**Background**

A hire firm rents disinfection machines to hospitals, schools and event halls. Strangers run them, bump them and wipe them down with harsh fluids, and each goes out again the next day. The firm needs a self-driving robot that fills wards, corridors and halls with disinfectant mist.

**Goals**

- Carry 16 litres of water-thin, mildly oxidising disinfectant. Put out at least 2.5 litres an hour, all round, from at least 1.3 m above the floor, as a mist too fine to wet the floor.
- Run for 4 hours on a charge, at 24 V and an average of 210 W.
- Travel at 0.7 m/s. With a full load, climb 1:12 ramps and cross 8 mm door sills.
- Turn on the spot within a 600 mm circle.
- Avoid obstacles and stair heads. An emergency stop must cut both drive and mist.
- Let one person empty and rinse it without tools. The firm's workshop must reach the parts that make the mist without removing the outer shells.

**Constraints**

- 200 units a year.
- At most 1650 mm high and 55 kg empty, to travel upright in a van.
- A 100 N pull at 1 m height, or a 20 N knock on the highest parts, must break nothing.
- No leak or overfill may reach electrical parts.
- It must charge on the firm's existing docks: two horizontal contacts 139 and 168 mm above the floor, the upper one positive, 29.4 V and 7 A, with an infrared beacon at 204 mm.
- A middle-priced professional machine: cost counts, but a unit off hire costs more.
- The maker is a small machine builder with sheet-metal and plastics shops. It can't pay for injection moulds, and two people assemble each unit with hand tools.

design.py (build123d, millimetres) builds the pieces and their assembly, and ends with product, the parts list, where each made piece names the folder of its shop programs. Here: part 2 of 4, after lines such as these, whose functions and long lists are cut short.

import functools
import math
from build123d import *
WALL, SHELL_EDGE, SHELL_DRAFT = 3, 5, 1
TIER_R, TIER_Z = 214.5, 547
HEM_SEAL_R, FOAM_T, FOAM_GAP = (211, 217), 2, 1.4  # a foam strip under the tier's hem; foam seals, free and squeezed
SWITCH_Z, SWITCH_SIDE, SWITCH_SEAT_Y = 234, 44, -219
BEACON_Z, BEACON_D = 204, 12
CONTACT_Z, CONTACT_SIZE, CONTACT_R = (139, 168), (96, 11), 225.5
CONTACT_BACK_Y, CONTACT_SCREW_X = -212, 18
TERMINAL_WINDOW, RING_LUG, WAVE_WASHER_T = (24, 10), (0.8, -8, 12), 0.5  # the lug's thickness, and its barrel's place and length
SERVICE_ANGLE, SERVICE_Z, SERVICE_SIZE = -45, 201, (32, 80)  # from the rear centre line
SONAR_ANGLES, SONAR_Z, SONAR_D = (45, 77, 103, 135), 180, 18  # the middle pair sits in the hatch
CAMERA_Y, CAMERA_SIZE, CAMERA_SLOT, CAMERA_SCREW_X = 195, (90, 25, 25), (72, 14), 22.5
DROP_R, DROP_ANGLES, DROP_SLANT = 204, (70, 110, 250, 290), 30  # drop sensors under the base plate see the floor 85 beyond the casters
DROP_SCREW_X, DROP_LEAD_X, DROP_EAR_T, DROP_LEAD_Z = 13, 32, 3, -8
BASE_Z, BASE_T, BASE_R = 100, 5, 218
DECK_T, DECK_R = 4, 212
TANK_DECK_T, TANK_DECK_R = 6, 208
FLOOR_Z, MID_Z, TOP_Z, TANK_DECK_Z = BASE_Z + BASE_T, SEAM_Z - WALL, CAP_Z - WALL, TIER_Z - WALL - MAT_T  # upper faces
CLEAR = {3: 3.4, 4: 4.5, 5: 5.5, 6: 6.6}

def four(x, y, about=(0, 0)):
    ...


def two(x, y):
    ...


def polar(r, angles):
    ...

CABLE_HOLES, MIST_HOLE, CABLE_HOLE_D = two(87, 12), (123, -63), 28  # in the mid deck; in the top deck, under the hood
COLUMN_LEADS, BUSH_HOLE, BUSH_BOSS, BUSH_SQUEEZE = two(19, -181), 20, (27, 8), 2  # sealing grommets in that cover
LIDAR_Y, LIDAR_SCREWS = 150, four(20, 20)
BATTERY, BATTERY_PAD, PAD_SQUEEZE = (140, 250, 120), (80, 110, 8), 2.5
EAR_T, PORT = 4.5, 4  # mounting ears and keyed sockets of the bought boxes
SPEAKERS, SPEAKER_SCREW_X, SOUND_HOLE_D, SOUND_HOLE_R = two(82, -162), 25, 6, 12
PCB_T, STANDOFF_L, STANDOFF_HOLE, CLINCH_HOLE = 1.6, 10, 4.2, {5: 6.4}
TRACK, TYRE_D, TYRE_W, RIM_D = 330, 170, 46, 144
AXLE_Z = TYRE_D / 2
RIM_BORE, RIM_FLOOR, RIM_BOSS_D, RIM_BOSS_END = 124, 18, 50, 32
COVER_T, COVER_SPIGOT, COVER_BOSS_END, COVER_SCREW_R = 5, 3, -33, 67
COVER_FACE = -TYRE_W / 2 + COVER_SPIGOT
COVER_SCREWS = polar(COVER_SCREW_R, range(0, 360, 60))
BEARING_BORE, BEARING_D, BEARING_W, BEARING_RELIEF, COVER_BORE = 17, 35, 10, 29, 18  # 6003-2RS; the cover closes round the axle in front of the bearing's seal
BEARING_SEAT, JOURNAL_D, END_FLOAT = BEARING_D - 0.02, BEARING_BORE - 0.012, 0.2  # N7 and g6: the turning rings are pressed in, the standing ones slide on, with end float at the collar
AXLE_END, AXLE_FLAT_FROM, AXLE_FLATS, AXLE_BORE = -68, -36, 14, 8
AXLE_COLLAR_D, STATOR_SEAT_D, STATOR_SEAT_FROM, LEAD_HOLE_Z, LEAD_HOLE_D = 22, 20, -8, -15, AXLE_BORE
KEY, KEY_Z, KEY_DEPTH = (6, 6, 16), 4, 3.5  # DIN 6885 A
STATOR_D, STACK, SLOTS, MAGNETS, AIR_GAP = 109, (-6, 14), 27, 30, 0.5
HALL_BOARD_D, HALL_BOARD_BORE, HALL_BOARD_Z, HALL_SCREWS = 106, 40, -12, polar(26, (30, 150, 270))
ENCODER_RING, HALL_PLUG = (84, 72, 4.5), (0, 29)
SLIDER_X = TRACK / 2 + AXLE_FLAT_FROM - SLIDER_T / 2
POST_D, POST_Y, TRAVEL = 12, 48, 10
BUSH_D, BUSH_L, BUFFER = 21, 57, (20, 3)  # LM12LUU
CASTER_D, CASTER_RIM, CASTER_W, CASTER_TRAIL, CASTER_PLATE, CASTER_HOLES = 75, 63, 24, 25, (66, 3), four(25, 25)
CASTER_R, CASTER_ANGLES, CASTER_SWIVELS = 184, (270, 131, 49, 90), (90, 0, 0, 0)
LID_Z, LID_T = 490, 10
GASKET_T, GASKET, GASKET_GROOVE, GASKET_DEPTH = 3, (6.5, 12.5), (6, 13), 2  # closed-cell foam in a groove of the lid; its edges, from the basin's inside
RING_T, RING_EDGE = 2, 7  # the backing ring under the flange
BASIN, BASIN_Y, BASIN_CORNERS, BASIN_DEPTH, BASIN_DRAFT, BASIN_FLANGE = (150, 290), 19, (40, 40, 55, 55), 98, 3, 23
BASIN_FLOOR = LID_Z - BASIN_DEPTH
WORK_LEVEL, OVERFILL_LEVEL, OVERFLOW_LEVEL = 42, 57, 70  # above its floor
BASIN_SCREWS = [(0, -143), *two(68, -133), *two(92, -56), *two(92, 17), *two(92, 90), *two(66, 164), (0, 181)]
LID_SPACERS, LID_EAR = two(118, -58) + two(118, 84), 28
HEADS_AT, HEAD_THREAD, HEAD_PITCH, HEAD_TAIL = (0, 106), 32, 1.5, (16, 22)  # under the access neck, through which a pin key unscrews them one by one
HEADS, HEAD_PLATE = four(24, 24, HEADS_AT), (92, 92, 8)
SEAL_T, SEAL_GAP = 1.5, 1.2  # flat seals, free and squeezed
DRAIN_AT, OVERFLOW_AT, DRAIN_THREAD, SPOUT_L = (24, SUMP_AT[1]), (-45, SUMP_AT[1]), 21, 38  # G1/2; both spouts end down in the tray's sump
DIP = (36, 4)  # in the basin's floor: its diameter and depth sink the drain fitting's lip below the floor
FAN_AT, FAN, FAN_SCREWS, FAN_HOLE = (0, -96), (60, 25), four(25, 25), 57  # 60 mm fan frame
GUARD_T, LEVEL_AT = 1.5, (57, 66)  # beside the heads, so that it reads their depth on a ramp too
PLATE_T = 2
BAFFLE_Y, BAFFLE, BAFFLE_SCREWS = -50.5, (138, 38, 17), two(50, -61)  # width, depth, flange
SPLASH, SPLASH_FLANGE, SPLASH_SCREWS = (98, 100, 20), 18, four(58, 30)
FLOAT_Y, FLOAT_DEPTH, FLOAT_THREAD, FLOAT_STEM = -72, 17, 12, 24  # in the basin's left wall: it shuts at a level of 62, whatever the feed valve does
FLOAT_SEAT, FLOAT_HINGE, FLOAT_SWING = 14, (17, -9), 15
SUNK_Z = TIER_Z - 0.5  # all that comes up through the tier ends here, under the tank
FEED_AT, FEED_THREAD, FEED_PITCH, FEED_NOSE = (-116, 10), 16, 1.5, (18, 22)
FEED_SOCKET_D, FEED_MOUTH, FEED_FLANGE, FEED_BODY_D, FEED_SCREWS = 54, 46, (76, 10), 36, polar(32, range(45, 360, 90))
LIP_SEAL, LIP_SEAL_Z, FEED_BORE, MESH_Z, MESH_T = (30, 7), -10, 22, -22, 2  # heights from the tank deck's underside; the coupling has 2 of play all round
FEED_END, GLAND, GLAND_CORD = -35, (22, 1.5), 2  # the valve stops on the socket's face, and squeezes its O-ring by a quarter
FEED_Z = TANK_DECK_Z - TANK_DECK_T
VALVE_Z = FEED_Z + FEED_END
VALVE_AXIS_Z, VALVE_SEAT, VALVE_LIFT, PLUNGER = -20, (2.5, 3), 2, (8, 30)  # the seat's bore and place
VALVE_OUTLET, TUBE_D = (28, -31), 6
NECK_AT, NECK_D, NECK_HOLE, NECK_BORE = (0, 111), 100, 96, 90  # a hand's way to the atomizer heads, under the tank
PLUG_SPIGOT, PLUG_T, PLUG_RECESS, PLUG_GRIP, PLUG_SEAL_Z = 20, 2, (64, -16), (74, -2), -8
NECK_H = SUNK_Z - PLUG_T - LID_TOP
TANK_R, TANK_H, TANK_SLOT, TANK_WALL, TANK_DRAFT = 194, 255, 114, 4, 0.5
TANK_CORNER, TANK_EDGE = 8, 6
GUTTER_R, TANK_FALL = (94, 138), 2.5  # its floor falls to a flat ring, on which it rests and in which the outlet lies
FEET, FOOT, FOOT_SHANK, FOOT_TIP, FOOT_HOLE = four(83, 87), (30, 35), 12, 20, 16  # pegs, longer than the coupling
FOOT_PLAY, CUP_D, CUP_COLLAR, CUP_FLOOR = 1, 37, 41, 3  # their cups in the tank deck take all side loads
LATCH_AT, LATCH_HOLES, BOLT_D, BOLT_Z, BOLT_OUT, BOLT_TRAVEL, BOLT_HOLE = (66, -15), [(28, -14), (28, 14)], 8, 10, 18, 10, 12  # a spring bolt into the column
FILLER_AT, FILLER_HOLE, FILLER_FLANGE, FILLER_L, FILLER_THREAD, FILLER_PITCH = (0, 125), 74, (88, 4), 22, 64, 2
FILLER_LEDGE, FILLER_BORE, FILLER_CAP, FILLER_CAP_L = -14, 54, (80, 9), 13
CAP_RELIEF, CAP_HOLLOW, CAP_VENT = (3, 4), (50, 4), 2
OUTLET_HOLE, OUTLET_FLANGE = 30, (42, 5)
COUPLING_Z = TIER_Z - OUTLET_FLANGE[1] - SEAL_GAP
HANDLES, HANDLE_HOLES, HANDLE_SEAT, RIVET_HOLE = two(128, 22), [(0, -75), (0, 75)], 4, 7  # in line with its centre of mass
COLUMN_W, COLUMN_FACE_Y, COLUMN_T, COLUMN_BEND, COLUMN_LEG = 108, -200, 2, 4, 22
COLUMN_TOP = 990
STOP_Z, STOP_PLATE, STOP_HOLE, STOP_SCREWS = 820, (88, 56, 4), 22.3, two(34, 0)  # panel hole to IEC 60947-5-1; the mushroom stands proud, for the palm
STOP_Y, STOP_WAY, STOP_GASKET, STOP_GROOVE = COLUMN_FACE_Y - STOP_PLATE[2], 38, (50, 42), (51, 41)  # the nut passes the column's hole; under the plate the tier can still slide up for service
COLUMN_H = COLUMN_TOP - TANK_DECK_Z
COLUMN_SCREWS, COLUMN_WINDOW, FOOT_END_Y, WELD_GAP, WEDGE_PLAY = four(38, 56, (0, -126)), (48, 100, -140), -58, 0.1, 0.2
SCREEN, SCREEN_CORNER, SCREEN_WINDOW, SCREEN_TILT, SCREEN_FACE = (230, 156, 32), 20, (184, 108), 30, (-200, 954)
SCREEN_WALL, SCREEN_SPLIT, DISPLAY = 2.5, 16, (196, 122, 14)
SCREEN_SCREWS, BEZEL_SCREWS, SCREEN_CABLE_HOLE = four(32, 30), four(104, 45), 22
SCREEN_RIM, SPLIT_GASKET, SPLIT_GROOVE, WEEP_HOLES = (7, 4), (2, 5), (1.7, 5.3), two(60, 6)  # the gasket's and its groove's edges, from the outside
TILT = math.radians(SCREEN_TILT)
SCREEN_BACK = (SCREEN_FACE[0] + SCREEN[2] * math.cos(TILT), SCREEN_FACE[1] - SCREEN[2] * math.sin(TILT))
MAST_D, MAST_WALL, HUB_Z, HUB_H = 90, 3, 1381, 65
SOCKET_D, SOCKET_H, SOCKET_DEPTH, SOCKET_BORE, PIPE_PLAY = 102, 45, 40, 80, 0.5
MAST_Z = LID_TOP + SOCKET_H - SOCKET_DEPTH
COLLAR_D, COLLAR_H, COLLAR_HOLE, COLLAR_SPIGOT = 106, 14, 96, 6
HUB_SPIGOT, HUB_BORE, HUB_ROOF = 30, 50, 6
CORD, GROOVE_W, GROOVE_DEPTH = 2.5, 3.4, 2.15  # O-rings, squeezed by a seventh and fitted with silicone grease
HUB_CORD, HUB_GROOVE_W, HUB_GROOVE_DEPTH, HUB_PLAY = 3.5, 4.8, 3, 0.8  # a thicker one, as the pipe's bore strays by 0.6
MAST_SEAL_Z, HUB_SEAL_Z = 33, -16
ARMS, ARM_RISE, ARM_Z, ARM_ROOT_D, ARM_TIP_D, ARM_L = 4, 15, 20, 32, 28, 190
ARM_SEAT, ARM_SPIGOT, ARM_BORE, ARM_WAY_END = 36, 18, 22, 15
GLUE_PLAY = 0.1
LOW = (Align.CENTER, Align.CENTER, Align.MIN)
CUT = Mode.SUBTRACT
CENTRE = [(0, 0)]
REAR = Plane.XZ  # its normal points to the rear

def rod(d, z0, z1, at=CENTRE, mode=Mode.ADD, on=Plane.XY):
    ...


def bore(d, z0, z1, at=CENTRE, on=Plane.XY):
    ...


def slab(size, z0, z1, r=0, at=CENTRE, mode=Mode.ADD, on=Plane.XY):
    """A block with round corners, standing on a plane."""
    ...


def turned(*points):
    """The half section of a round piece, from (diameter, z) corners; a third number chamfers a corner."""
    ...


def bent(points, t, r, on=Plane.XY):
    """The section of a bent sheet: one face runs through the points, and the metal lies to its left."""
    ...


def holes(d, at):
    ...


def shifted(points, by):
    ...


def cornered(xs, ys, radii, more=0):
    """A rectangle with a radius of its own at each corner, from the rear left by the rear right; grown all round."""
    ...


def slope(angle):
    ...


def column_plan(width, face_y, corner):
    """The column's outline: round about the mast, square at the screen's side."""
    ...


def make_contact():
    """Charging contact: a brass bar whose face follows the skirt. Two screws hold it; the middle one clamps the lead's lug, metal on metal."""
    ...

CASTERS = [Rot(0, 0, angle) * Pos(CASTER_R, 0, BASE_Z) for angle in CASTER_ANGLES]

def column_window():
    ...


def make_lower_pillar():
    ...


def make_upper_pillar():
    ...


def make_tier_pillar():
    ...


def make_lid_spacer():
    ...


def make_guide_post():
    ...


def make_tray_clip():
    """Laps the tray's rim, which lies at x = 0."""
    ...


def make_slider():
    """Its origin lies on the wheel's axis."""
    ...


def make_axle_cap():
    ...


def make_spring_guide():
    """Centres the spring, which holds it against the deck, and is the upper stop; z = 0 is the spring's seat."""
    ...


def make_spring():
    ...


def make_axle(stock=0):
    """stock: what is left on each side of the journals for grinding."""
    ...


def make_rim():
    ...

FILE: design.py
def make_wheel_cover():
    side, seat_end, pilot, centring = -TYRE_W / 2, COVER_FACE - BEARING_W - END_FLOAT, RIM_BORE - 0.05, ENCODER_RING[1] - GLUE_PLAY
    with BuildPart() as cover:
        revolve(turned((COVER_BORE, COVER_BOSS_END), (RIM_BOSS_D, COVER_BOSS_END), (RIM_BOSS_D + 10, side - COVER_T), (RIM_D, side - COVER_T, 0.5), (RIM_D, side),
                       (pilot, side), (pilot, COVER_FACE, 0.5), (centring, COVER_FACE), (centring, COVER_FACE + 1, 0.3),
                       (BEARING_SEAT, COVER_FACE + 1, 0.5), (BEARING_SEAT, seat_end), (BEARING_RELIEF, seat_end), (BEARING_RELIEF, seat_end - 1), (COVER_BORE, seat_end - 1)), Axis.Z)
        bore(CLEAR[4], side - COVER_T, side, COVER_SCREWS)
    return cover.part


def make_hall_board():
    with BuildPart() as pcb:
        rod(HALL_BOARD_D, 0, PCB_T)
        bore(HALL_BOARD_BORE, 0, PCB_T)
        bore(3.2, 0, PCB_T, HALL_SCREWS)
    return pcb.part


# Atomizer

def basin_plan(more):
    return cornered((-BASIN[0] / 2, BASIN[0] / 2), (BASIN_Y - BASIN[1] / 2, BASIN_Y + BASIN[1] / 2), BASIN_CORNERS, more)


def basin_form(wall=0, flange=BASIN_FLANGE):
    """The basin's inside, or with a wall its outside, under a plate at the height of the flange."""
    with BuildPart() as form:
        extrude(basin_plan(wall / math.cos(math.radians(BASIN_DRAFT))), amount=-BASIN_DEPTH - wall, taper=BASIN_DRAFT)
        fillet(form.faces().sort_by(Axis.Z)[0].edges(), 6 + wall)
        extrude(Pos(0, 0, -wall) * basin_plan(flange), amount=20)
        fillet(form.faces().filter_by(Plane.XY).sort_by(Axis.Z)[1].inner_wires()[0].edges(), 6 - wall)
        with Locations((*DRAIN_AT, -BASIN_DEPTH - wall)):
            r = DIP[0] / 2 + wall * slope(22.5)
            Cone(r, r + DIP[1], DIP[1], align=(Align.CENTER, Align.CENTER, Align.MAX))
    return form.part


FLOAT_PORT = Pos(FLOAT_DEPTH * slope(BASIN_DRAFT) - BASIN[0] / 2, FLOAT_Y, -FLOAT_DEPTH) * Rot(0, -BASIN_DRAFT, 0)  # its x points into the basin


def make_basin():
    with BuildPart() as basin:
        add(basin_form(WALL))
        add(basin_form(0, BASIN_FLANGE + 5), mode=CUT)
        bore(HEAD_THREAD + 0.5, -BASIN_DEPTH - WALL, -BASIN_DEPTH, HEADS)
        bore(DRAIN_THREAD + 0.5, -BASIN_DEPTH - WALL - DIP[1], -BASIN_DEPTH, [DRAIN_AT, OVERFLOW_AT])
        bore(FLOAT_THREAD + 0.5, -WALL - 1, 1, on=Plane(FLOAT_PORT * Plane.YZ.location))
        bore(CLEAR[4], -WALL, 0, BASIN_SCREWS)
    return basin.part


def make_head_plate():
    """The nut of all four atomizer heads, under the basin: three hold it while the fourth is changed from above."""
    with BuildPart() as plate:
        slab(HEAD_PLATE, 0, HEAD_PLATE[2], 22, [HEADS_AT])
        bore(HEAD_THREAD, 0, HEAD_PLATE[2], HEADS)
    return plate.part


def basin_band(inner, outer):
    with BuildSketch(mode=Mode.PRIVATE) as band:
        add(basin_plan(outer))
        add(basin_plan(inner), mode=CUT)
    return band.sketch


def make_basin_gasket():
    with BuildPart() as gasket:
        extrude(basin_band(*GASKET), amount=GASKET_T)
    return gasket.part


def make_basin_ring():
    """Spreads the screws' load, and holds the flange flat on the lid."""
    with BuildPart() as backing:
        extrude(basin_band(RING_EDGE, BASIN_FLANGE), amount=RING_T)
        bore(CLEAR[4], 0, RING_T, BASIN_SCREWS)
    return backing.part


LID_M4 = BASIN_SCREWS + BAFFLE_SCREWS + SPLASH_SCREWS + shifted(FAN_SCREWS, FAN_AT)


def make_basin_lid():
    with BuildPart() as lid:
        with BuildSketch() as plan:
            add(basin_plan(BASIN_FLANGE))
            with Locations(*[(0, y) for x, y in LID_SPACERS if x > 0]):
                SlotCenterToCenter(2 * LID_SPACERS[1][0], LID_EAR)
            fillet([v for v in plan.vertices() if abs(abs(v.X) - BASIN[0] / 2 - BASIN_FLANGE) < 0.01 and any(abs(v.Y - y) < LID_EAR / 2 + 1 for _, y in LID_SPACERS)], 7)
            holes(MAST_D, CENTRE)
            holes(NECK_HOLE, [NECK_AT])
            holes(FAN_HOLE, [FAN_AT])
            holes(8, [LEVEL_AT])
            holes(CLEAR[6], LID_SPACERS)
            holes(4, LID_M4)
        extrude(amount=LID_T)
        extrude(basin_band(*GASKET_GROOVE), amount=GASKET_DEPTH, mode=CUT)
    return lid.part


def make_baffle():
    """Turns the fan's air down on to the liquid."""
    wide, deep, flange = BAFFLE
    with BuildPart() as baffle:
        extrude(bent([(BAFFLE_Y, -deep), (BAFFLE_Y, 0), (BAFFLE_Y - flange, 0)], PLATE_T, PLATE_T, Plane.YZ), amount=wide / 2, both=True)
        bore(CLEAR[4], -PLATE_T, 0, BAFFLE_SCREWS)
    return baffle.part


def make_splash_plate():
    """Keeps drops out of the mast. The baffle shuts its rear end, so that the air passes over the heads and takes their fog in at the front."""
    half, long, deep = SPLASH[0] / 2, SPLASH[1], SPLASH[2]
    tip = half + SPLASH_FLANGE
    with BuildPart() as plate:
        extrude(bent([(tip, 0), (half - PLATE_T, 0), (half - PLATE_T, -deep), (PLATE_T - half, -deep), (PLATE_T - half, 0), (-tip, 0)], PLATE_T, PLATE_T, Plane.XZ), amount=long / 2, both=True)
        bore(CLEAR[4], -PLATE_T, 0, SPLASH_SCREWS)
        bore(4, -deep - PLATE_T, -deep)
    return plate.part


def groove(land, floor, z, wide=GROOVE_W):
    """The corners of an O-ring groove, for a section that passes it going up."""
    return [(land, z - wide / 2), (floor, z - wide / 2), (floor, z + wide / 2), (land, z + wide / 2)]


def make_mast_socket():
    seat, spigot, floor = MAST_D + PIPE_PLAY, MAST_D - GLUE_PLAY, SOCKET_H - SOCKET_DEPTH
    with BuildPart() as socket:
        revolve(turned((SOCKET_BORE, -LID_T), (spigot, -LID_T, 0.8), (spigot, 0), (SOCKET_D, 0), (SOCKET_D, SOCKET_H, 0.8), (seat, SOCKET_H, 1),
                       *groove(seat, MAST_D + 2 * GROOVE_DEPTH, MAST_SEAL_Z)[::-1], (seat, floor), (SOCKET_BORE, floor)), Axis.Z)
    return socket.part


def make_access_neck():
    spigot = NECK_HOLE - GLUE_PLAY
    with BuildPart() as neck:
        revolve(turned((NECK_BORE, -LID_T), (spigot, -LID_T, 0.8), (spigot, 0), (NECK_D, 0), (NECK_D, NECK_H, 0.4), (NECK_BORE, NECK_H, 1.5)), Axis.Z)
    return neck.part


def make_access_plug():
    """Flush under the tank; two fingers hook into the groove of its recess."""
    spigot, (recess, floor), (grip, lip) = NECK_BORE - HUB_PLAY, PLUG_RECESS, PLUG_GRIP
    with BuildPart() as plug:
        revolve(turned((0, -PLUG_SPIGOT), (spigot, -PLUG_SPIGOT, 1), *groove(spigot, NECK_BORE - 2 * HUB_GROOVE_DEPTH, PLUG_SEAL_Z, HUB_GROOVE_W), (spigot, 0), (NECK_D, 0), (NECK_D, PLUG_T, 0.5),
                       (recess, PLUG_T, 1), (recess, lip), (grip, lip), (grip, floor + 2), (recess, floor + 2), (recess, floor), (0, floor)), Axis.Z)
    return plug.part


def make_feed_socket():
    """Screwed under the tank deck, which is z = 0. From the top: room for the tank's boss, the lip seal's seat, the mesh's ledge, the valve's thread and its gland."""
    rim, (flange, t), (seat, long), (gland, deep) = SUNK_Z - FEED_Z, FEED_FLANGE, LIP_SEAL, GLAND
    with BuildPart() as socket:
        revolve(turned((gland, FEED_END), (FEED_BODY_D, FEED_END, 0.8), (FEED_BODY_D, -t - 3), (FEED_BODY_D + 6, -t), (flange, -t, 0.8), (flange, 0), (FEED_SOCKET_D, 0), (FEED_SOCKET_D, rim, 0.8),
                       (FEED_MOUTH, rim, 1), (FEED_MOUTH, LIP_SEAL_Z + long), (seat, LIP_SEAL_Z + long, 0.8), (seat, LIP_SEAL_Z), (FEED_BORE, LIP_SEAL_Z), (FEED_BORE, MESH_Z),
                       (FEED_THREAD, MESH_Z), (FEED_THREAD, FEED_END + deep), (gland, FEED_END + deep)), Axis.Z)
        bore(4, -t, 0, FEED_SCREWS)
    return socket.part


def make_foot_cup():
    """Bonded in the tank deck, whose top is z = 0; closed, so that no spill gets through."""
    seat, rim, floor = FOOT[0] + FOOT_PLAY, SUNK_Z - TANK_DECK_Z, TIER_Z - FOOT[1] - FOOT_PLAY - TANK_DECK_Z
    with BuildPart() as cup:
        revolve(turned((0, floor - CUP_FLOOR), (CUP_D, floor - CUP_FLOOR, 1), (CUP_D, 0), (CUP_COLLAR, 0), (CUP_COLLAR, rim, 0.8), (seat, rim, 1), (seat, floor), (0, floor)), Axis.Z)
    return cup.part


# Tank

@functools.cache
def tank_form(inset=0):
    """The tank's skin, or a face that lies inside it."""
    r, lean, fall, top = TANK_R - inset, slope(TANK_DRAFT), slope(TANK_FALL), TANK_H - inset
    (inner, outer), edge = GUTTER_R, inset + (r - GUTTER_R[1]) * fall
    with BuildPart() as form:
        with BuildSketch(Plane.XZ) as half:
            Polygon((0, inset + inner * fall), (inner, inset), (outer, inset), (r - edge * lean, edge), (r - top * lean, top), (0, top), align=None)
            fillet(half.vertices().sort_by(Axis.X)[-2:], TANK_CORNER - inset)
        revolve(axis=Axis.Z)
        extrude(Pos(0, 0, -10) * column_plan(TANK_SLOT + 2 * inset, -300, 0), amount=TANK_H + 20, taper=-TANK_DRAFT, mode=CUT)
        fillet(form.edges(Select.NEW), TANK_EDGE - inset)
    return form.part


HANDLE_SCREWS = [p for at in HANDLES for p in shifted(HANDLE_HOLES, at)] + shifted(LATCH_HOLES, LATCH_AT)


def make_tank():
    with BuildPart() as tank:
        add(tank_form())
        add(tank_form(TANK_WALL), mode=CUT)
        bore(FILLER_HOLE, TANK_H - 2 * TANK_WALL, TANK_H, [FILLER_AT])
        bore(RIVET_HOLE, TANK_H - 2 * TANK_WALL, TANK_H, HANDLE_SCREWS)
        bore(OUTLET_HOLE, 0, 2 * TANK_WALL, [FEED_AT])
        bore(FOOT_HOLE, 0, 2 * TANK_WALL, FEET)
    return tank.part


def make_tank_foot():
    """Its taper finds the cup before the coupling meets its seal; off the robot the tank stands on it. z = 0 is the tank's underside."""
    (d, long), spigot = FOOT, FOOT_HOLE - GLUE_PLAY
    with BuildPart() as foot:
        revolve(turned((0, -long), (FOOT_TIP, -long, 1), (d, -FOOT_SHANK), (d, 0), (spigot, 0), (spigot, TANK_WALL, 0.5), (0, TANK_WALL)), Axis.Z)
    return foot.part


def make_filler_neck():
    (d, t), spigot, end = FILLER_FLANGE, FILLER_HOLE - GLUE_PLAY, FILLER_FLANGE[1] - FILLER_L
    with BuildPart() as neck:
        revolve(turned((FILLER_BORE, end), (spigot, end, 0.8), (spigot, 0), (d, 0), (d, t, 0.8), (FILLER_THREAD, t), (FILLER_THREAD, FILLER_LEDGE + 4),
                       (FILLER_THREAD + 1, FILLER_LEDGE + 4), (FILLER_THREAD + 1, FILLER_LEDGE), (FILLER_BORE, FILLER_LEDGE)), Axis.Z)
    return neck.part


def make_filler_cap():
    """Knurled and vented, so that the tank can empty."""
    (d, t), relief, neck = FILLER_CAP, FILLER_THREAD - CAP_RELIEF[0], -CAP_RELIEF[1]
    with BuildPart() as cap:
        revolve(turned((0, -FILLER_CAP_L), (FILLER_THREAD, -FILLER_CAP_L, 1.2), (FILLER_THREAD, neck), (relief, neck), (relief, 0), (d, 0), (d, t, 1.5), (0, t)), Axis.Z)
        bore(CAP_HOLLOW[0], -FILLER_CAP_L, CAP_HOLLOW[1])
        bore(CAP_VENT, 0, t)
    return cap.part


def make_outlet_boss():
    (d, t), spigot = OUTLET_FLANGE, OUTLET_HOLE - GLUE_PLAY
    with BuildPart() as boss:
        revolve(turned((FEED_THREAD, -t), (d, -t, 0.5), (d, 0), (spigot, 0), (spigot, TANK_WALL, 0.5), (FEED_THREAD, TANK_WALL)), Axis.Z)
    return boss.part


# Column and screen; the column's z = 0 is the top of the tank deck

def slope_z(y):
    """The height of the column's sloping top, on which the screen lies."""
    return SCREEN_BACK[1] - TANK_DECK_Z + (y - SCREEN_BACK[0]) / math.tan(TILT)


KNEE_Y = SCREEN_BACK[0] + (COLUMN_TOP - SCREEN_BACK[1]) * math.tan(TILT)
SEAM_Y, TOE_Y, INSIDE_W = COLUMN_FACE_Y + COLUMN_LEG, COLUMN_FACE_Y + COLUMN_BEND + COLUMN_T + 1, COLUMN_W - 2 * COLUMN_T
SLOPE = Plane((0, SCREEN_BACK[0], SCREEN_BACK[1] - TANK_DECK_Z), (1, 0, 0), (0, -math.cos(TILT), math.sin(TILT)))


def make_column_wrap():
    with BuildPart() as wrap:
        extrude(column_plan(COLUMN_W, SEAM_Y, 0), amount=COLUMN_H)
        extrude(column_plan(INSIDE_W, SEAM_Y, 0), amount=COLUMN_H, mode=CUT)
        slab((200, 200), 0, 100, mode=CUT, on=SLOPE)
        bore(BOLT_HOLE, 0, COLUMN_W, [(LATCH_AT[1], TIER_Z + TANK_H + BOLT_Z - TANK_DECK_Z)], Plane.YZ)
    return wrap.part


def make_column_face():
    half, low = COLUMN_W / 2, slope_z(COLUMN_FACE_Y)
    with BuildPart() as face:
        extrude(bent([(-half, SEAM_Y), *two(half, COLUMN_FACE_Y), (half, SEAM_Y)], COLUMN_T, COLUMN_BEND), amount=slope_z(SEAM_Y), dir=(0, 0, 1))
        with BuildSketch(Plane.YZ):
            Polygon((COLUMN_FACE_Y, low), (TOE_Y, low), (TOE_Y, slope_z(TOE_Y)), (SEAM_Y, slope_z(SEAM_Y)), (COLUMN_FACE_Y, slope_z(SEAM_Y)), align=None)
        extrude(amount=half, both=True, mode=CUT)
        bore(STOP_WAY, -COLUMN_FACE_Y - COLUMN_T - 1, 1 - COLUMN_FACE_Y, [(0, STOP_Z - TANK_DECK_Z)], REAR)
        bore(CLINCH_HOLE[5], -COLUMN_FACE_Y - COLUMN_T - 1, 1 - COLUMN_FACE_Y, shifted(STOP_SCREWS, (0, STOP_Z - TANK_DECK_Z)), REAR)
    return face.part

def make_column_top():
    wide = INSIDE_W - 2 * WELD_GAP
    with BuildPart() as top:
        extrude(bent([(wide / 2, COLUMN_H), (KNEE_Y, COLUMN_H), (TOE_Y, slope_z(TOE_Y))], COLUMN_T, COLUMN_BEND, Plane.YZ), amount=wide / 2, both=True)
        extrude(column_plan(wide, -300, 0), amount=COLUMN_H, mode=Mode.INTERSECT)
        bore(COLLAR_HOLE, COLUMN_H - COLUMN_T, COLUMN_H)
        bore(SCREEN_CABLE_HOLE, -COLUMN_T, 0, on=SLOPE)
        bore(CLINCH_HOLE[5], -COLUMN_T, 0, SCREEN_SCREWS, SLOPE)
    return top.part


def make_column_foot():
    face = COLUMN_FACE_Y + COLUMN_T + WELD_GAP
    with BuildPart() as foot:
        with BuildSketch():
            with Locations((0, (face + FOOT_END_Y) / 2)):
                RectangleRounded(INSIDE_W - 2 * WELD_GAP, FOOT_END_Y - face, COLUMN_BEND)
            column_window()
            holes(6, COLUMN_SCREWS)
        extrude(amount=TANK_DECK_T)
    return foot.part


def make_stop_plate():
    """Carries the stop button and its nut, so that both come off from outside; z = 0 is the column's face."""
    wide, high, t = STOP_PLATE
    with BuildPart() as plate:
        slab((wide, high), 0, t, 12)
        bore(STOP_HOLE, 0, t)
        bore(CLEAR[5], 0, t, STOP_SCREWS)
        with BuildSketch():
            Circle(STOP_GROOVE[0] / 2)
            Circle(STOP_GROOVE[1] / 2, mode=CUT)
        extrude(amount=FOAM_GAP, mode=CUT)
    return plate.part


def make_stop_gasket():
    """Closed-cell foam round the column's hole."""
    return ring(*STOP_GASKET, 0, FOAM_T)


@functools.cache
def screen_form(inset=0):
    with BuildPart() as form:
        slab([v - 2 * inset for v in SCREEN], inset, SCREEN[2] - inset, SCREEN_CORNER - inset)
        fillet(form.faces().sort_by(Axis.Z)[0].edges(), 9 - inset)
        fillet(form.faces().sort_by(Axis.Z)[-1].edges(), 8 - inset)
    return form.part


DISPLAY_Z = SCREEN[2] - SCREEN_WALL - FOAM_GAP - DISPLAY[2]


def screen_band(outer, inner):
    """A band that runs round the housing, between two distances from its outside."""
    with BuildSketch(mode=Mode.PRIVATE) as band:
        for inset, mode in ((outer, Mode.ADD), (inner, CUT)):
            RectangleRounded(SCREEN[0] - 2 * inset, SCREEN[1] - 2 * inset, SCREEN_CORNER - inset, mode=mode)
    return Pos(0, 0, SCREEN_SPLIT) * band.sketch


def column_wedge():
    """A rib on the screen's back, which shuts the step that the column's bent corners leave under it"""
    low, toe = slope_z(COLUMN_FACE_Y) + WEDGE_PLAY, TOE_Y - WEDGE_PLAY
    with BuildPart() as wedge:
        with BuildSketch(Plane.YZ):
            Polygon((COLUMN_FACE_Y - 1, low), (toe, low), (toe, slope_z(toe + 1)), align=None)
        extrude(amount=COLUMN_W, both=True)
        extrude(column_plan(COLUMN_W, COLUMN_FACE_Y, COLUMN_BEND + COLUMN_T), amount=COLUMN_H, mode=Mode.INTERSECT)
    return SLOPE.to_local_coords(wedge.part)


def make_screen_back():
    wedge = column_wedge()
    with BuildPart() as back:
        add(screen_form())
        add(wedge)
        add(screen_form(SCREEN_WALL), mode=CUT)
        rod(10, 2, SCREEN_SPLIT, BEZEL_SCREWS)
        rod(8, 2, DISPLAY_Z, four(80, 50))  # these press the display into the bezel
        slab((90, 84), 2, 5, 8)
        extrude(screen_band(1, SCREEN_RIM[0]), amount=-SCREEN_RIM[1])
        split(bisect_by=Plane.XY.offset(SCREEN_SPLIT), keep=Keep.BOTTOM)
        bore(6.4, 0, SCREEN_SPLIT - 3, BEZEL_SCREWS)
        bore(CLEAR[3], 0, SCREEN_SPLIT, BEZEL_SCREWS)
        bore(CLEAR[5], 0, 5, SCREEN_SCREWS)
        bore(SCREEN_CABLE_HOLE, 0, 5)
        extrude(screen_band(*SPLIT_GROOVE), amount=-FOAM_GAP, mode=CUT)
        bore(3, SCREEN[1] / 2 - SCREEN_RIM[0], SCREEN[1] / 2, WEEP_HOLES, REAR)  # at its lowest edge
    return back.part


def make_screen_bezel():
    inner, lip = SCREEN[2] - SCREEN_WALL, [v - 2 * SCREEN_RIM[0] for v in SCREEN]
    with BuildPart() as bezel:
        add(screen_form())
        add(screen_form(SCREEN_WALL), mode=CUT)
        split(bisect_by=Plane.XY.offset(SCREEN_SPLIT), keep=Keep.TOP)
        slab([v + 4.6 for v in DISPLAY], inner - 6, inner + 1, 5)
        rod(8, SCREEN_SPLIT, inner + 1, BEZEL_SCREWS)
        extrude(screen_band(1, SCREEN_RIM[0]), amount=SCREEN_RIM[1])
        slab((120, 2), SCREEN_SPLIT - 3, SCREEN_SPLIT + 4, at=[(0, k * (lip[1] / 2 - 1.2)) for k in (-1, 1)])  # lips that locate it in the back
        slab((120, 2), SCREEN_SPLIT + 0.2, SCREEN_SPLIT + 4, at=[(0, k * (lip[1] / 2 - 0.5)) for k in (-1, 1)])
        slab([v + 0.6 for v in DISPLAY], SCREEN_SPLIT, inner, 3, mode=CUT)
        slab(SCREEN_WINDOW, inner, SCREEN[2], 2, mode=CUT)
        bore(2.3, SCREEN_SPLIT, inner - 1.5, BEZEL_SCREWS)
    return bezel.part


def make_screen_gasket():
    """Closed-cell foam between the housing's halves."""
    with BuildPart() as gasket:
        extrude(Pos(0, 0, -SCREEN_SPLIT) * screen_band(*SPLIT_GASKET), amount=FOAM_T)
    return gasket.part


def make_glass_gasket():
    """Closed-cell foam round the glass, which the display presses on the bezel."""
    with BuildPart() as gasket:
        slab([v - 1 for v in DISPLAY], 0, FOAM_T, 3)
        slab([v + 1 for v in SCREEN_WINDOW], 0, FOAM_T, 2.5, mode=CUT)
    return gasket.part


# Mast and nozzle head

def make_mast():
    """Its sawn ends are chamfered by hand, to slide over the O-rings"""
    with BuildPart() as mast:
        rod(MAST_D, 0, HUB_Z - MAST_Z)
        bore(MAST_D - 2 * MAST_WALL, 0, HUB_Z - MAST_Z)
    return mast.part


def make_mast_collar():
    seat, spigot = MAST_D + PIPE_PLAY, COLLAR_HOLE - 3 * GLUE_PLAY
    with BuildPart() as collar:
        revolve(turned((seat, -COLLAR_SPIGOT), (spigot, -COLLAR_SPIGOT, 0.5), (spigot, 0), (COLLAR_D, 0), (COLLAR_D, COLLAR_H, 2), (seat, COLLAR_H, 1)), Axis.Z)
        bore(4, -COLLAR_D, 0, [(0, COLLAR_H / 2)], REAR)
    return collar.part


ARM_WAYS = [Plane(Pos(0, 0, ARM_Z) * Rot(0, 0, 360 / ARMS * k) * Rot(0, 90 - ARM_RISE, 0)) for k in range(ARMS)]


def make_nozzle_hub():
    pipe = MAST_D - 2 * MAST_WALL
    spigot, mouth, roof = pipe - HUB_PLAY, pipe - 12, HUB_H - HUB_ROOF
    with BuildPart() as hub:
        revolve(turned((mouth, -HUB_SPIGOT), (spigot, -HUB_SPIGOT, 1), *groove(spigot, pipe - 2 * HUB_GROOVE_DEPTH, HUB_SEAL_Z, HUB_GROOVE_W), (spigot, 0), (MAST_D, 0, 0.6), (MAST_D, HUB_H, 1.5),
                       (0, HUB_H), (0, roof), (HUB_BORE, roof), (HUB_BORE, 0), (mouth, -12)), Axis.Z)
        for way in ARM_WAYS:
            bore(ARM_ROOT_D + GLUE_PLAY, ARM_SEAT, MAST_D, on=way)
            bore(ARM_BORE, ARM_WAY_END, ARM_SEAT, on=way)
    return hub.part


def make_nozzle_arm():
    with BuildPart() as arm:
        revolve(turned((ARM_BORE, 0), (ARM_ROOT_D, 0, 0.6), (ARM_ROOT_D, ARM_SPIGOT), (ARM_TIP_D, ARM_L, 1.2), (ARM_BORE, ARM_L)), Axis.Z)
    return arm.part


# Bought parts, to their catalogue sizes

def hexagon(flats, z0, z1, mode=Mode.ADD):
    with BuildSketch(Plane.XY.offset(z0), mode=Mode.PRIVATE) as plan:
        RegularPolygon(flats / 2, 6, major_radius=False)
    extrude(plan.sketch, amount=z1 - z0, mode=mode)


def ring(outside, inside, z0, z1):
    with BuildPart() as part:
        rod(outside, z0, z1)
        bore(inside, z0, z1)
    return part.part


def button_screw(d, length):
    """ISO 7380."""
    head, high, key = {3: (5.7, 1.65, 2), 4: (7.6, 2.2, 2.5), 5: (9.5, 2.75, 3), 6: (10.5, 3.3, 4)}[d]
    with BuildPart() as screw:
        revolve(turned((0, -length), (d, -length, 0.1 * d), (d, 0), (head, 0), (head, 0.15 * high), (0.9 * head, 0.4 * high), (1.25 * key, high), (0, high)), Axis.Z)
        hexagon(key, 0.4 * high, high, CUT)
    return screw.part


def cap_screw(d, length):
    """ISO 4762."""
    head, key = {4: (7, 3), 5: (8.5, 4)}[d]
    with BuildPart() as screw:
        revolve(turned((0, -length), (d, -length, 0.1 * d), (d, 0), (head, 0), (head, d, 0.08 * d), (0, d)), Axis.Z)
        hexagon(key, 0.45 * d, d, CUT)
    return screw.part


def flat_screw(d, length):
    """ISO 10642."""
    with BuildPart() as screw:
        revolve(turned((0, -length), (d, -length, 0.1 * d), (d, -0.62 * d), (2.24 * d, 0), (0, 0)), Axis.Z)
        hexagon(2 * d / 3, -0.44 * d, 0, CUT)
    return screw.part


def tapping_screw(d, length):
    with BuildPart() as screw:
        revolve(turned((0, -length), (0.6, -length), (d, 0.8 * d - length), (d, 0), (5.5, 0), (5.5, 1.4), (3.6, 2.4), (0, 2.4)), Axis.Z)
    return screw.part


def set_screw(d, length):
    with BuildPart() as screw:
        revolve(turned((0, -length), (d, -length, 0.6), (d, 0), (0, 0)), Axis.Z)
        hexagon(d / 2, -3, 0, CUT)
    return screw.part


def panel_nut(d, flats, high):
    with BuildPart() as nut:
        hexagon(flats, 0, high)
        bore(d, 0, high)
    return nut.part


def o_ring(inside, cord=CORD):
    with BuildPart() as seal:
        Torus((inside + cord) / 2, cord / 2)
    return seal.part


def make_clinch_nut(d):
    shank, body = CLINCH_HOLE[d], {5: 8.7}[d]
    with BuildPart() as nut:
        revolve(turned((d, -0.9), (shank, -0.9), (shank, 0), (body, 0), (body, 2), (d, 2)), Axis.Z)
    return nut.part


def make_grommet():
    with BuildPart() as grommet:
        d = CABLE_HOLE_D
        revolve(turned((d - 4, -1.5, 0.7), (d + 5, -1.5), (d + 5, 0), (d, 0), (d, DECK_T), (d + 5, DECK_T), (d + 5, DECK_T + 1.5), (d - 4, DECK_T + 1.5, 0.7)), Axis.Z)
    return grommet.part


def sealing_bush(hole, long, *ways):
    """A slit rubber plug that closes round its leads; ways: the diameter and place of each. z = 0 is the underside of its flange."""
    outside = hole + BUSH_SQUEEZE
    with BuildPart() as bush:
        revolve(turned((0, -long), (outside, -long, 1.4), (outside, 0), (hole + 6, 0), (hole + 6, 2, 0.6), (0, 2)), Axis.Z)
        for d, at in ways:
            bore(d, -long, 2, [at])
    return bush.part


def make_linear_bush():
    with BuildPart() as bush:
        revolve(turned((POST_D + 0.04, 0), (BUSH_D - 0.025, 0, 0.4), (BUSH_D - 0.025, BUSH_L, 0.4), (POST_D + 0.04, BUSH_L)), Axis.Z)
    return bush.part


def make_bearing_outer():
    with BuildPart() as outer:
        revolve(turned((23.2, 0), (BEARING_D, 0, 0.3), (BEARING_D, BEARING_W, 0.3), (23.2, BEARING_W)), Axis.Z)
    return outer.part


def make_key():
    with BuildPart() as key:
        slab((KEY[0], KEY[2]), 0, KEY[1], KEY[0] / 2)
    return key.part


def stator_teeth():
    with BuildSketch(Plane.XY.offset(STACK[0]), mode=Mode.PRIVATE) as teeth:
        with PolarLocations(STATOR_D / 2 - 11, SLOTS):
            Rectangle(20, 4)
    return teeth.sketch


def make_stator_core():
    """Laminations on a cast hub, with three posts for the Hall board."""
    with BuildPart() as core:
        rod(STATOR_D, *STACK)
        bore(STATOR_D - 5, *STACK)
        with PolarLocations(STATOR_D / 2, SLOTS, 180 / SLOTS):
            with Locations((0, 0, STACK[0])):
                Box(8, 2, STACK[1] - STACK[0], align=LOW, mode=CUT)
        extrude(stator_teeth(), amount=STACK[1] - STACK[0])
        revolve(turned((STATOR_SEAT_D + 0.04, STATOR_SEAT_FROM, 0.5), (34, STATOR_SEAT_FROM), (34, 0), (60, 0), (60, STACK[0]), (70, STACK[0]), (70, STACK[1]), (60, STACK[1]),
                       (60, 6), (34, 6), (34, STACK[1]), (STATOR_SEAT_D + 0.04, STACK[1])), Axis.Z)
        rod(7, HALL_BOARD_Z, 0, HALL_POSTS)
        bore(3, HALL_BOARD_Z, HALL_BOARD_Z + 7, HALL_POSTS)
        slab((KEY[0], 5.6), STATOR_SEAT_FROM, STACK[1], at=[(0, STATOR_SEAT_D / 2)], mode=CUT)
    return core.part


HALL_POSTS = [(-x, y) for x, y in HALL_SCREWS]  # the board faces the cover


def make_stator_winding():
    with BuildPart() as winding:
        for k in range(SLOTS):
            slab((7.6, STACK[1] - STACK[0] + 6), 37, 50, 2.5, [(0, sum(STACK) / 2)], on=Plane.YZ.rotated((0, 0, 360 / SLOTS * k)))
        rod(78, STACK[0] - 2.5, STACK[0] - 0.5)
        bore(72, STACK[0] - 2.5, STACK[0] - 0.5)
        extrude(stator_teeth(), amount=STACK[1] - STACK[0], mode=CUT)
    return winding.part


def make_magnet_ring():
    """Steel back iron with its magnets; it bottoms in the rim."""
    inside = STATOR_D + 2 * AIR_GAP
    with BuildPart() as rotor:
        revolve(turned((inside, HALL_BOARD_Z), (RIM_BORE - 0.06, HALL_BOARD_Z), (RIM_BORE - 0.06, RIM_FLOOR, 0.6), (inside + 6, RIM_FLOOR), (inside + 6, STACK[1] + 1), (inside, STACK[1] + 1)), Axis.Z)
        with PolarLocations(inside / 2, MAGNETS):
            with Locations((0, 0, HALL_BOARD_Z)):
                Box(5, 1, STACK[1] + 1 - HALL_BOARD_Z, align=LOW, mode=CUT)
    return rotor.part


def tyre(outside, inside, wide, shoulder):
    with BuildPart() as part:
        rod(outside, -wide / 2, wide / 2)
        fillet(part.edges().filter_by(GeomType.CIRCLE), shoulder)
        bore(inside, -wide / 2, wide / 2)
    return part.part


def make_caster_plate():
    with BuildPart() as plate:
        slab((CASTER_PLATE[0],) * 2, -CASTER_PLATE[1], 0, 6)
        rod(46, -8, -CASTER_PLATE[1])
        rod(12, -17, -8)
        rod(18, -19, -17)
        bore(CLEAR[5], -CASTER_PLATE[1], 0, CASTER_HOLES)
    return plate.part


def make_caster_fork():
    """With the wheel's thread guards; z = 0 is the top of the plate, and the wheel trails toward -y."""
    axle, half = (-CASTER_TRAIL, CASTER_D / 2 - BASE_Z), CASTER_W / 2 + 1.5
    with BuildPart() as fork:
        with BuildSketch(Plane.YZ) as cheek:
            Polygon((18, -14), (-26, -14), (axle[0] - 10, axle[1] - 10), (axle[0] + 8, axle[1] - 10), (18, -34), align=None)
            fillet(cheek.vertices().filter_by(lambda v: v.Y < -20), 7)
        extrude(amount=half + 2.5, both=True)
        rod(45, -half - 1, half + 1, [axle], on=Plane.YZ)
        slab((2 * half, 200), -BASE_Z, -16.9, mode=CUT)
        rod(48, -16.9, -8.1)
        bore(12.1, -17, -8)
        bore(8, -20, 20, [axle], Plane.YZ)
    return fork.part


def make_caster_axle():
    half = CASTER_W / 2 + 4
    with BuildPart() as axle:
        revolve(turned((0, -half - 3), (14, -half - 3, 1.5), (14, -half), (8, -half), (8, half), (14, half), (14, half + 3, 1.5), (0, half + 3)), Axis.Z)
    return axle.part


def make_caster_wheel():
    half = CASTER_W / 2
    with BuildPart() as wheel:
        revolve(turned((8.06, -half - 1.4), (16, -half - 1.4), (16, -4), (48, -4), (48, -half), (CASTER_RIM, -half), (CASTER_RIM, half), (48, half), (48, 4), (16, 4),
                       (16, half + 1.4), (8.06, half + 1.4)), Axis.Z)
    return wheel.part


def make_battery():
    with BuildPart() as pack:
        slab(BATTERY, 0, BATTERY[2], 6)
        slab((16, 30), -BATTERY[1] / 2 - 8, -BATTERY[1] / 2, 2, [(57, 95)], on=REAR)  # keyed socket, behind the hatch
    return pack.part


def boxed(size, screws, ribs, sockets=()):
    """An electronic unit in a ribbed case with a mounting ear at each end; sockets: the way each looks, its place along that side, its width and its height above the foot."""
    with BuildPart() as unit:
        slab(size, 0, size[2], 3)
        slab((size[0] - 10, 2 * screws[-1][1] + 10), 0, EAR_T, 3)
        slab((3, size[1]), size[2] - 4, size[2], at=[((k - (ribs - 1) / 2) * 8, 0) for k in range(ribs)], mode=CUT)
        for (u, v), along, wide, z in sockets:
            slab((2 * PORT, wide) if u else (wide, 2 * PORT), z - 6, z + 6, 1, [(u * size[0] / 2 + along * abs(v), v * size[1] / 2 + along * abs(u))])
        bore(CLEAR[4], 0, EAR_T, screws)
    return unit.part


def make_speaker():
    with BuildPart() as speaker:
        slab((2 * SPEAKER_SCREW_X + 9, 12), 0, EAR_T, 6)
        revolve(turned((0, 0), (41, 0), (41, 5), (26, 14), (26, 22), (0, 22)), Axis.Z)
        revolve(turned((0, 0), (35, 0), (14, 7), (0, 7)), Axis.Z, mode=CUT)
        bore(CLEAR[3], 0, EAR_T, two(SPEAKER_SCREW_X, 0))
    return speaker.part


def make_lidar():
    with BuildPart() as lidar:
        slab((60, 60), 0, 20, 8)
        revolve(turned((0, 20), (56, 20), (50, 48, 3), (0, 48)), Axis.Z)
        bore(3, 0, 8, LIDAR_SCREWS)
    return lidar.part


def make_camera():
    """z = 0 is its top."""
    wide, deep, high = CAMERA_SIZE
    with BuildPart() as camera:
        slab((wide, high), -deep / 2, deep / 2, 8, [(0, -high / 2)], on=REAR)
        bore(9, -deep / 2, 1 - deep / 2, [(x, -high / 2) for x in (-26, 0, 26)], REAR)
        bore(3, -6, 0, two(CAMERA_SCREW_X, -8))
    return camera.part


def make_sonar():
    with BuildPart() as sonar:
        revolve(turned((0, -18), (SONAR_D - GLUE_PLAY, -18, 1), (SONAR_D - GLUE_PLAY, 0), (23, 0), (23, 2, 1), (15, 2), (15, 1.5), (0, 1.5)), Axis.Z)
        bore(8, -18, -14)  # keyed socket
    return sonar.part


def make_drop_sensor():
    """z = 0 is the base plate's underside; it looks down and toward +y."""
    with BuildPart() as sensor:
        with BuildSketch(Plane.YZ):
            Polygon((-8, 0), (-8, -13), (-3, -13), (8, 11 * slope(DROP_SLANT) - 13), (8, 0), align=None)
        extrude(amount=9, both=True)
        slab((2 * DROP_SCREW_X + 10, 12), -DROP_EAR_T, 0, 3)
        bore(CLEAR[3], -DROP_EAR_T, 0, two(DROP_SCREW_X, 0))
        bore(5, -1, 1, two(4, 0), Plane(Pos(0, -3, -13) * Rot(DROP_SLANT, 0, 0) * Pos(0, 6.5, 0)))
    return sensor.part


def make_ring_lug():
    """Its barrel is bent up."""
    t, x, long = RING_LUG
    with BuildPart() as lug:
        rod(8, 0, t)
        slab((-x, 4), 0, t, at=[(x / 2, 0)])
        rod(4.5, 0, long, [(x, 0)])
        bore(2.5, long - 6, long, [(x, 0)])
        bore(4.3, 0, t)
    return lug.part


def make_dock_receiver():
    """z = 0 is the back of the rear panel."""
    with BuildPart() as receiver:
        revolve(turned((0, -8), (15, -8), (15, 0), (BEACON_D, 0), (BEACON_D, 17.5, 1), (0, 17.5)), Axis.Z)
    return receiver.part


def make_master_switch():
    with BuildPart() as switch:
        slab((SWITCH_SIDE,) * 2, 0, 6, 3.2)
        slab((SWITCH_SIDE - 8,) * 2, 5, 6, 2, mode=CUT)
        slab((SWITCH_SIDE - 10,) * 2, 5, 7.5, 2)
        rod(30, -22, 0)
        rod(26, -36, -22)
        slab((1, 6.3), -43, -36, at=two(7, 0))
    return switch.part


def make_charge_socket():
    with BuildPart() as socket:
        revolve(turned((0, -13), (13, -13), (13, -9), (16, -9), (16, 0), (19, 0), (19, 2), (15, 2), (15, 9), (12, 9), (12, 1), (0, 1)), Axis.Z)
    return socket.part


def make_stop_switch():
    with BuildPart() as switch:
        revolve(turned((0, -36), (20, -36), (20, -14), (22, -14), (22, 0), (29, 0), (29, 7), (0, 7)), Axis.Z)
    return switch.part


def make_stop_mushroom():
    with BuildPart() as head:
        rod(38, 12, 22)
        fillet(head.edges().filter_by(GeomType.CIRCLE).sort_by(Axis.Z)[-1], 6)
        rod(20, 7, 12)
    return head.part


def make_atomizer_head():
    """With its driver potted in the neck, and a swivelling plug that comes up through the port with it; z = 0 is the underside of its flange."""
    tail, long = HEAD_TAIL
    with BuildPart() as head:
        revolve(turned((0, -long), (tail, -long, 1), (tail, -14), (HEAD_THREAD, -14, 1), (HEAD_THREAD, 0), (46, 0), (46, 6, 1.5), (24, 6), (20, 3), (0, 3)), Axis.Z)
        bore(4, 2, 6, two(17, 0))  # for a pin key
    return head.part


def make_drain_fitting():
    """A 10 mm hexagon key screws it into the valve, which stands still."""
    with BuildPart() as fitting:
        revolve(turned((0, -14), (DRAIN_THREAD, -14, 1), (DRAIN_THREAD, 0), (30, 0), (28, 2), (0, 2)), Axis.Z)
        hexagon(10, -14, 2, CUT)
    return fitting.part


def make_standpipe():
    """z = 0 is the underside of its flange."""
    lip, end = OVERFLOW_LEVEL - SEAL_GAP, -SEAL_GAP - WALL - SPOUT_L
    with BuildPart() as pipe:
        revolve(turned((8, end), (12, end, 0.5), (12, -14), (DRAIN_THREAD, -14, 1), (DRAIN_THREAD, 0), (30, 0), (28, 2), (16, 2), (16, lip), (13, lip), (13, -6), (8, -12)), Axis.Z)
    return pipe.part


def make_drain_valve():
    """Drawn shut; z = 0 is its face, which squeezes a flat seal against the basin's underside."""
    with BuildPart() as valve:
        rod(28, -24, 0)
        rod(22, 0, 50, [(0, -13)], on=REAR)
        rod(12, -SPOUT_L, -24)
        bore(DRAIN_THREAD, -12, 0)
        bore(6, -SPOUT_L, -18)
    return valve.part


def make_fan():
    side, high = FAN
    with BuildPart() as fan:
        slab((side, side), 0, high, 4)
        bore(FAN_HOLE, 0, high)
        rod(26, 1, high - 2)
        for k in range(7):
            slab((16.5, 1.2), -9, 9, at=[(19.5, 0)], on=Plane(Pos(0, 0, high / 2 + 1) * Rot(0, 0, 360 / 7 * k) * Rot(35, 0, 0)))
        slab((side - 2, 3), 1, 3)
        bore(CLEAR[4], 0, high, FAN_SCREWS)
    return fan.part


def make_fan_guard():
    with BuildPart() as guard:
        with BuildSketch():
            for r in range(29, 4, -6):
                Circle(r)
                Circle(r - 1.5, mode=CUT)
            with PolarLocations(0, 2, 45, 180):
                SlotCenterToCenter(math.dist(FAN_SCREWS[0], FAN_SCREWS[3]), 1.5)
            with Locations(*FAN_SCREWS):
                Circle(4)
            holes(CLEAR[4], FAN_SCREWS)
        extrude(amount=GUARD_T)
    return guard.part


def make_level_switch():
    """Two floats on one stem: working level and overfill. z = 0 is the lid's underside."""
    with BuildPart() as switch:
        rod(8, WORK_LEVEL - BASIN_DEPTH - 12, LID_T + 2)
        hexagon(13, -4, 0)
        for level in (WORK_LEVEL, OVERFILL_LEVEL):
            rod(19, level - BASIN_DEPTH - 5, level - BASIN_DEPTH + 5)
    return switch.part


def make_feed_valve():
    """z = 0 is the shoulder of its stud, on which the body swivels; the spring behind the plunger is not drawn"""
    axis, (way, seat), (d, long), (mouth, z) = [(0, VALVE_AXIS_Z)], VALVE_SEAT, PLUNGER, VALVE_OUTLET
    with BuildPart() as valve:
        rod(FEED_THREAD, 0, 10)
        hexagon(27, -6, 0)
        slab((30, 26), -38, -6, 4, [(1, 0)])
        rod(26, -42, -14, axis, on=Plane.YZ)
        rod(12, 16, mouth, [(0, z)], on=Plane.YZ)
        bore(6, VALVE_AXIS_Z, 10)
        bore(12, seat - 9, seat, axis, Plane.YZ)
        bore(d + 0.1, seat - long - VALVE_LIFT, seat, axis, Plane.YZ)
        bore(way, seat, 9, axis, Plane.YZ)
        bore(6, z - 3, VALVE_AXIS_Z + 3, [(9, 0)])
        bore(TUBE_D, 9, mouth, [(0, z)], Plane.YZ)
    return valve.part


def make_feed_plunger():
    """Drawn shut."""
    with BuildPart() as plunger:
        rod(PLUNGER[0], VALVE_SEAT[1] - PLUNGER[1], VALVE_SEAT[1], [(0, VALVE_AXIS_Z)], on=Plane.YZ)
    return plunger.part


def make_float_valve():
    """Its x runs into the basin from the face of its flange."""
    hinge = Pos(FLOAT_HINGE[0], 0, FLOAT_HINGE[1])
    with BuildPart() as valve:
        rod(FLOAT_THREAD, -FLOAT_STEM, 0, on=Plane.YZ)
        rod(22, 0, 3, on=Plane.YZ)
        rod(8, 3, FLOAT_SEAT, on=Plane.YZ)
        slab((24, 2), -17, 0, at=[(14, -5.2), (14, 5.2)])
        rod(2.5, -5, 5, [FLOAT_HINGE], on=REAR)
        slab((3, 10), -5, -3, at=[(7, 0)], on=Plane(hinge * Rot(0, FLOAT_SWING, 0)))  # the arm rests here when the level is low
        bore(3.2, -FLOAT_STEM, FLOAT_SEAT, on=Plane.YZ)
        bore(TUBE_D, -FLOAT_STEM, 10 - FLOAT_STEM, on=Plane.YZ)
    return valve.part


def make_float():
    """About its hinge, as it stands when its pad shuts the seat."""
    with BuildPart() as arm:
        slab((2 * (FLOAT_HINGE[0] - FLOAT_SEAT), 8), -3, 4 - FLOAT_HINGE[1])
        slab((22, 8), -3, 1, at=[(11, 0)])
        rod(28, 14, 62, [(0, -13)], on=Plane.YZ)
        bore(2.6, -4, 4, on=REAR)
    return arm.part


def make_lip_seal():
    """A U-cup whose lip follows the coupling; drawn free."""
    (d, long), nose = LIP_SEAL, FEED_NOSE[0]
    with BuildPart() as seal:
        revolve(turned((d - 3, 0), (d + 0.4, 0), (d + 0.4, long), (nose + 3.5, long), (nose - 1.4, 2), (nose - 1.4, 1), (nose + 1.5, 1), (nose + 6, 4.5), (d - 3, 4.5)), Axis.Z)
    return seal.part


def make_feed_mesh():
    """Its hub pushes the coupling's poppet open. The mesh in its four windows is not drawn"""
    with BuildPart() as disc:
        rod(FEED_BORE - 0.2, 0, MESH_T)
        rod(4, MESH_T, COUPLING_Z - FEED_NOSE[1] - FEED_Z - MESH_Z)
        bore(5.5, 0, MESH_T, polar(5, range(0, 360, 90)))
    return disc.part


def make_tank_coupling():
    """Drawn with its poppet's stem pushed in 3; z = 0 is its shoulder."""
    d, long = FEED_NOSE
    with BuildPart() as coupling:
        revolve(turned((10, -long), (d - 3, -long), (d, 3 - long), (d, -5), (FEED_THREAD, -5), (FEED_THREAD, 10, 0.8), (10, 10)), Axis.Z)
        hexagon(22, -5, 0)
        bore(10, -5, 0)
        rod(2.5, -long, -8)
        slab((12, 1), -11, -8)
    return coupling.part


def make_latch_body():
    """x = 0 is its nose; the bolt's spring and its catch are not drawn"""
    with BuildPart() as body:
        slab((42, 42), 0, HANDLE_SEAT, 4, [(21, 0)])
        slab((42, 14), 0, BOLT_Z + 7, at=[(21, 0)])
        bore(BOLT_D + 0.2, 0, 42, [(0, BOLT_Z)], Plane.YZ)
        slab((BOLT_TRAVEL + 5, 5.2), BOLT_Z, BOLT_Z + 7, at=[(14 + BOLT_TRAVEL / 2, 0)], mode=CUT)
        bore(10.4, 0, 1, LATCH_HOLES)
        bore(CLEAR[5], 0, HANDLE_SEAT, LATCH_HOLES)
    return body.part


def make_latch_bolt():
    with BuildPart() as bolt:
        rod(BOLT_D, -BOLT_OUT, 30, [(0, BOLT_Z)], on=Plane.YZ)
        chamfer(bolt.edges().filter_by(GeomType.CIRCLE), 1)
        rod(5, BOLT_Z, BOLT_Z + 9, [(14, 0)])
        rod(12, BOLT_Z + 9, BOLT_Z + 18, [(14, 0)])
    return bolt.part


def make_tank_handle():
    """A strap that lies flat between its two end caps, and bows up under the hand."""
    with BuildPart() as handle:
        slab((26, 32), 0, 8, 6, HANDLE_HOLES)
        slab((20, math.dist(*HANDLE_HOLES)), 3, 7)
        bore(10.4, 0, 1, HANDLE_HOLES)
        bore(CLEAR[5], 0, 8, HANDLE_HOLES)
        bore(11, HANDLE_SEAT, 8, HANDLE_HOLES)
    return handle.part


def make_rivet_nut():
    """As set in the tank's wall; z = 0 is the underside of its flange."""
    with BuildPart() as nut:
        revolve(turned((0, -18), (RIVET_HOLE, -18, 0.8), (RIVET_HOLE, -TANK_WALL - 1.5), (10, -TANK_WALL - 1.5, 0.5), (10, -TANK_WALL), (RIVET_HOLE, -TANK_WALL), (RIVET_HOLE, 0),
                       (10, 0), (10, 1), (5, 1), (5, -15), (0, -15)), Axis.Z)
    return nut.part


def make_strainer():
    """The mesh that lines it is not drawn"""
    with BuildPart() as basket:
        revolve(turned((0, -60), (44, -60), (53, 0), (61, 0), (61, 2), (50, 2), (41.5, -58.5), (0, -58.5)), Axis.Z)
        bore(4, -60, -58, CENTRE + polar(8, range(0, 360, 60)) + polar(16, range(0, 360, 30)))
    return basket.part


def make_display():
    with BuildPart() as display:
        slab(DISPLAY, 0, DISPLAY[2], 3)
        slab([v - 0.6 for v in SCREEN_WINDOW], DISPLAY[2], DISPLAY[2] + FOAM_GAP + SCREEN_WALL, 2)
    return display.part


# Places

SIDES = [Rot(0, 0, 180), Rot(0, 0, 0)]  # left, right
SLIDERS = [side * Pos(SLIDER_X, 0, AXLE_Z) for side in SIDES]
WHEELS = [side * Pos(TRACK / 2, 0, AXLE_Z) * Plane.YZ.location for side in SIDES]
FORKS = [Pos(caster.position) * Rot(0, 0, swivel) for caster, swivel in zip(CASTERS, CASTER_SWIVELS)]
ROLLERS = [fork * Pos(0, -CASTER_TRAIL, CASTER_D / 2 - BASE_Z) * Plane.YZ.location for fork in FORKS]
SCREEN_AT = Pos(0, 0, TANK_DECK_Z) * SLOPE.location
SERVICE_AT = Rot(0, 0, SERVICE_ANGLE)
FLIP = Rot(180, 0, 0)
BASIN_UNDER = BASIN_FLOOR - WALL
FILLER_Z = TIER_Z + TANK_H
VALVE_AT = Pos(*FEED_AT, VALVE_Z) * Rot(0, 0, -90)  # its outlet looks to the rear
FLOAT_WALL = Pos(0, 0, LID_Z) * FLOAT_PORT
FLOAT_SIDES = [FLOAT_WALL * Plane.YZ.location, FLOAT_WALL * Pos(-WALL, 0, 0) * Plane.YZ.location * FLIP]  # inside and outside
FLOAT_AT = FLOAT_WALL * Pos(SEAL_GAP, 0, 0)
FLOAT_PIN = FLOAT_AT * Pos(FLOAT_HINGE[0], 0, FLOAT_HINGE[1])
LATCH = Pos(*LATCH_AT, FILLER_Z)
TERMINALS = [Pos(0, CONTACT_BACK_Y, z) * REAR.location * FLIP for z in CONTACT_Z]
DRIVER_Z, POWER_Z, MIST_Z = MID_Z - DECK_T, MID_Z - DECK_T + STANDOFF_L, TOP_Z - DECK_T + STANDOFF_L


def up(points, z):
    return [Pos(x, y, z) for x, y in points]


def down(points, z):
    return [Pos(x, y, z) * FLIP for x, y in points]


def rear(x, y, z):
    """A place whose z points to the rear."""
    return Pos(x, y, z) * REAR.location


if __name__ == "__main__":
    pillar_screw, plate_screw, deck_screw = button_screw(6, 16), button_screw(5, 8), flat_screw(6, 16)
    small_screw, board_screw = button_screw(3, 8), button_screw(3, 6)
    short_screw, long_screw = button_screw(4, 8), button_screw(4, 12)

    lower_pillar, upper_pillar, tier_pillar, lid_spacer, guide_post = make_lower_pillar(), make_upper_pillar(), make_tier_pillar(), make_lid_spacer(), make_guide_post()
    caster_plate, caster_fork, caster_axle, caster_wheel = make_caster_plate(), make_caster_fork(), make_caster_axle(), make_caster_wheel()
    caster_tyre, drive_tyre = tyre(CASTER_D, CASTER_RIM + 0.06, CASTER_W, 5), tyre(TYRE_D, RIM_D + 0.06, TYRE_W, 8)
    slider, axle_cap, bush, guide, spring = make_slider(), make_axle_cap(), make_linear_bush(), make_spring_guide(), make_spring()
    buffer, clamp_screw = ring(BUFFER[0], 0.97 * POST_D, 0, BUFFER[1]), cap_screw(5, 25)
    axle, key, core, winding, hall_board = make_axle(), make_key(), make_stator_core(), make_stator_winding(), make_hall_board()
    rim, cover, magnets, encoder = make_rim(), make_wheel_cover(), make_magnet_ring(), ring(*ENCODER_RING[:2], 0, ENCODER_RING[2])
    inner_ring, outer_ring, lead_bush = ring(22.8, BEARING_BORE, 0, BEARING_W), make_bearing_outer(), ring(1.03 * AXLE_BORE, 6.4, 0, 7.5)
    speaker, sonar, contact, grommet, standoff = make_speaker(), make_sonar(), make_contact(), make_grommet(), ring(STANDOFF_HOLE, 3, 0, STANDOFF_L)
    insert, cover_screw, tier_screw = ring(4, 3, -6, 0), flat_screw(3, 8), flat_screw(3, 8)
    head, head_seal, foot, cup, clip = make_atomizer_head(), ring(44, HEAD_THREAD, 0, SEAL_T), make_tank_foot(), make_foot_cup(), make_tray_clip()
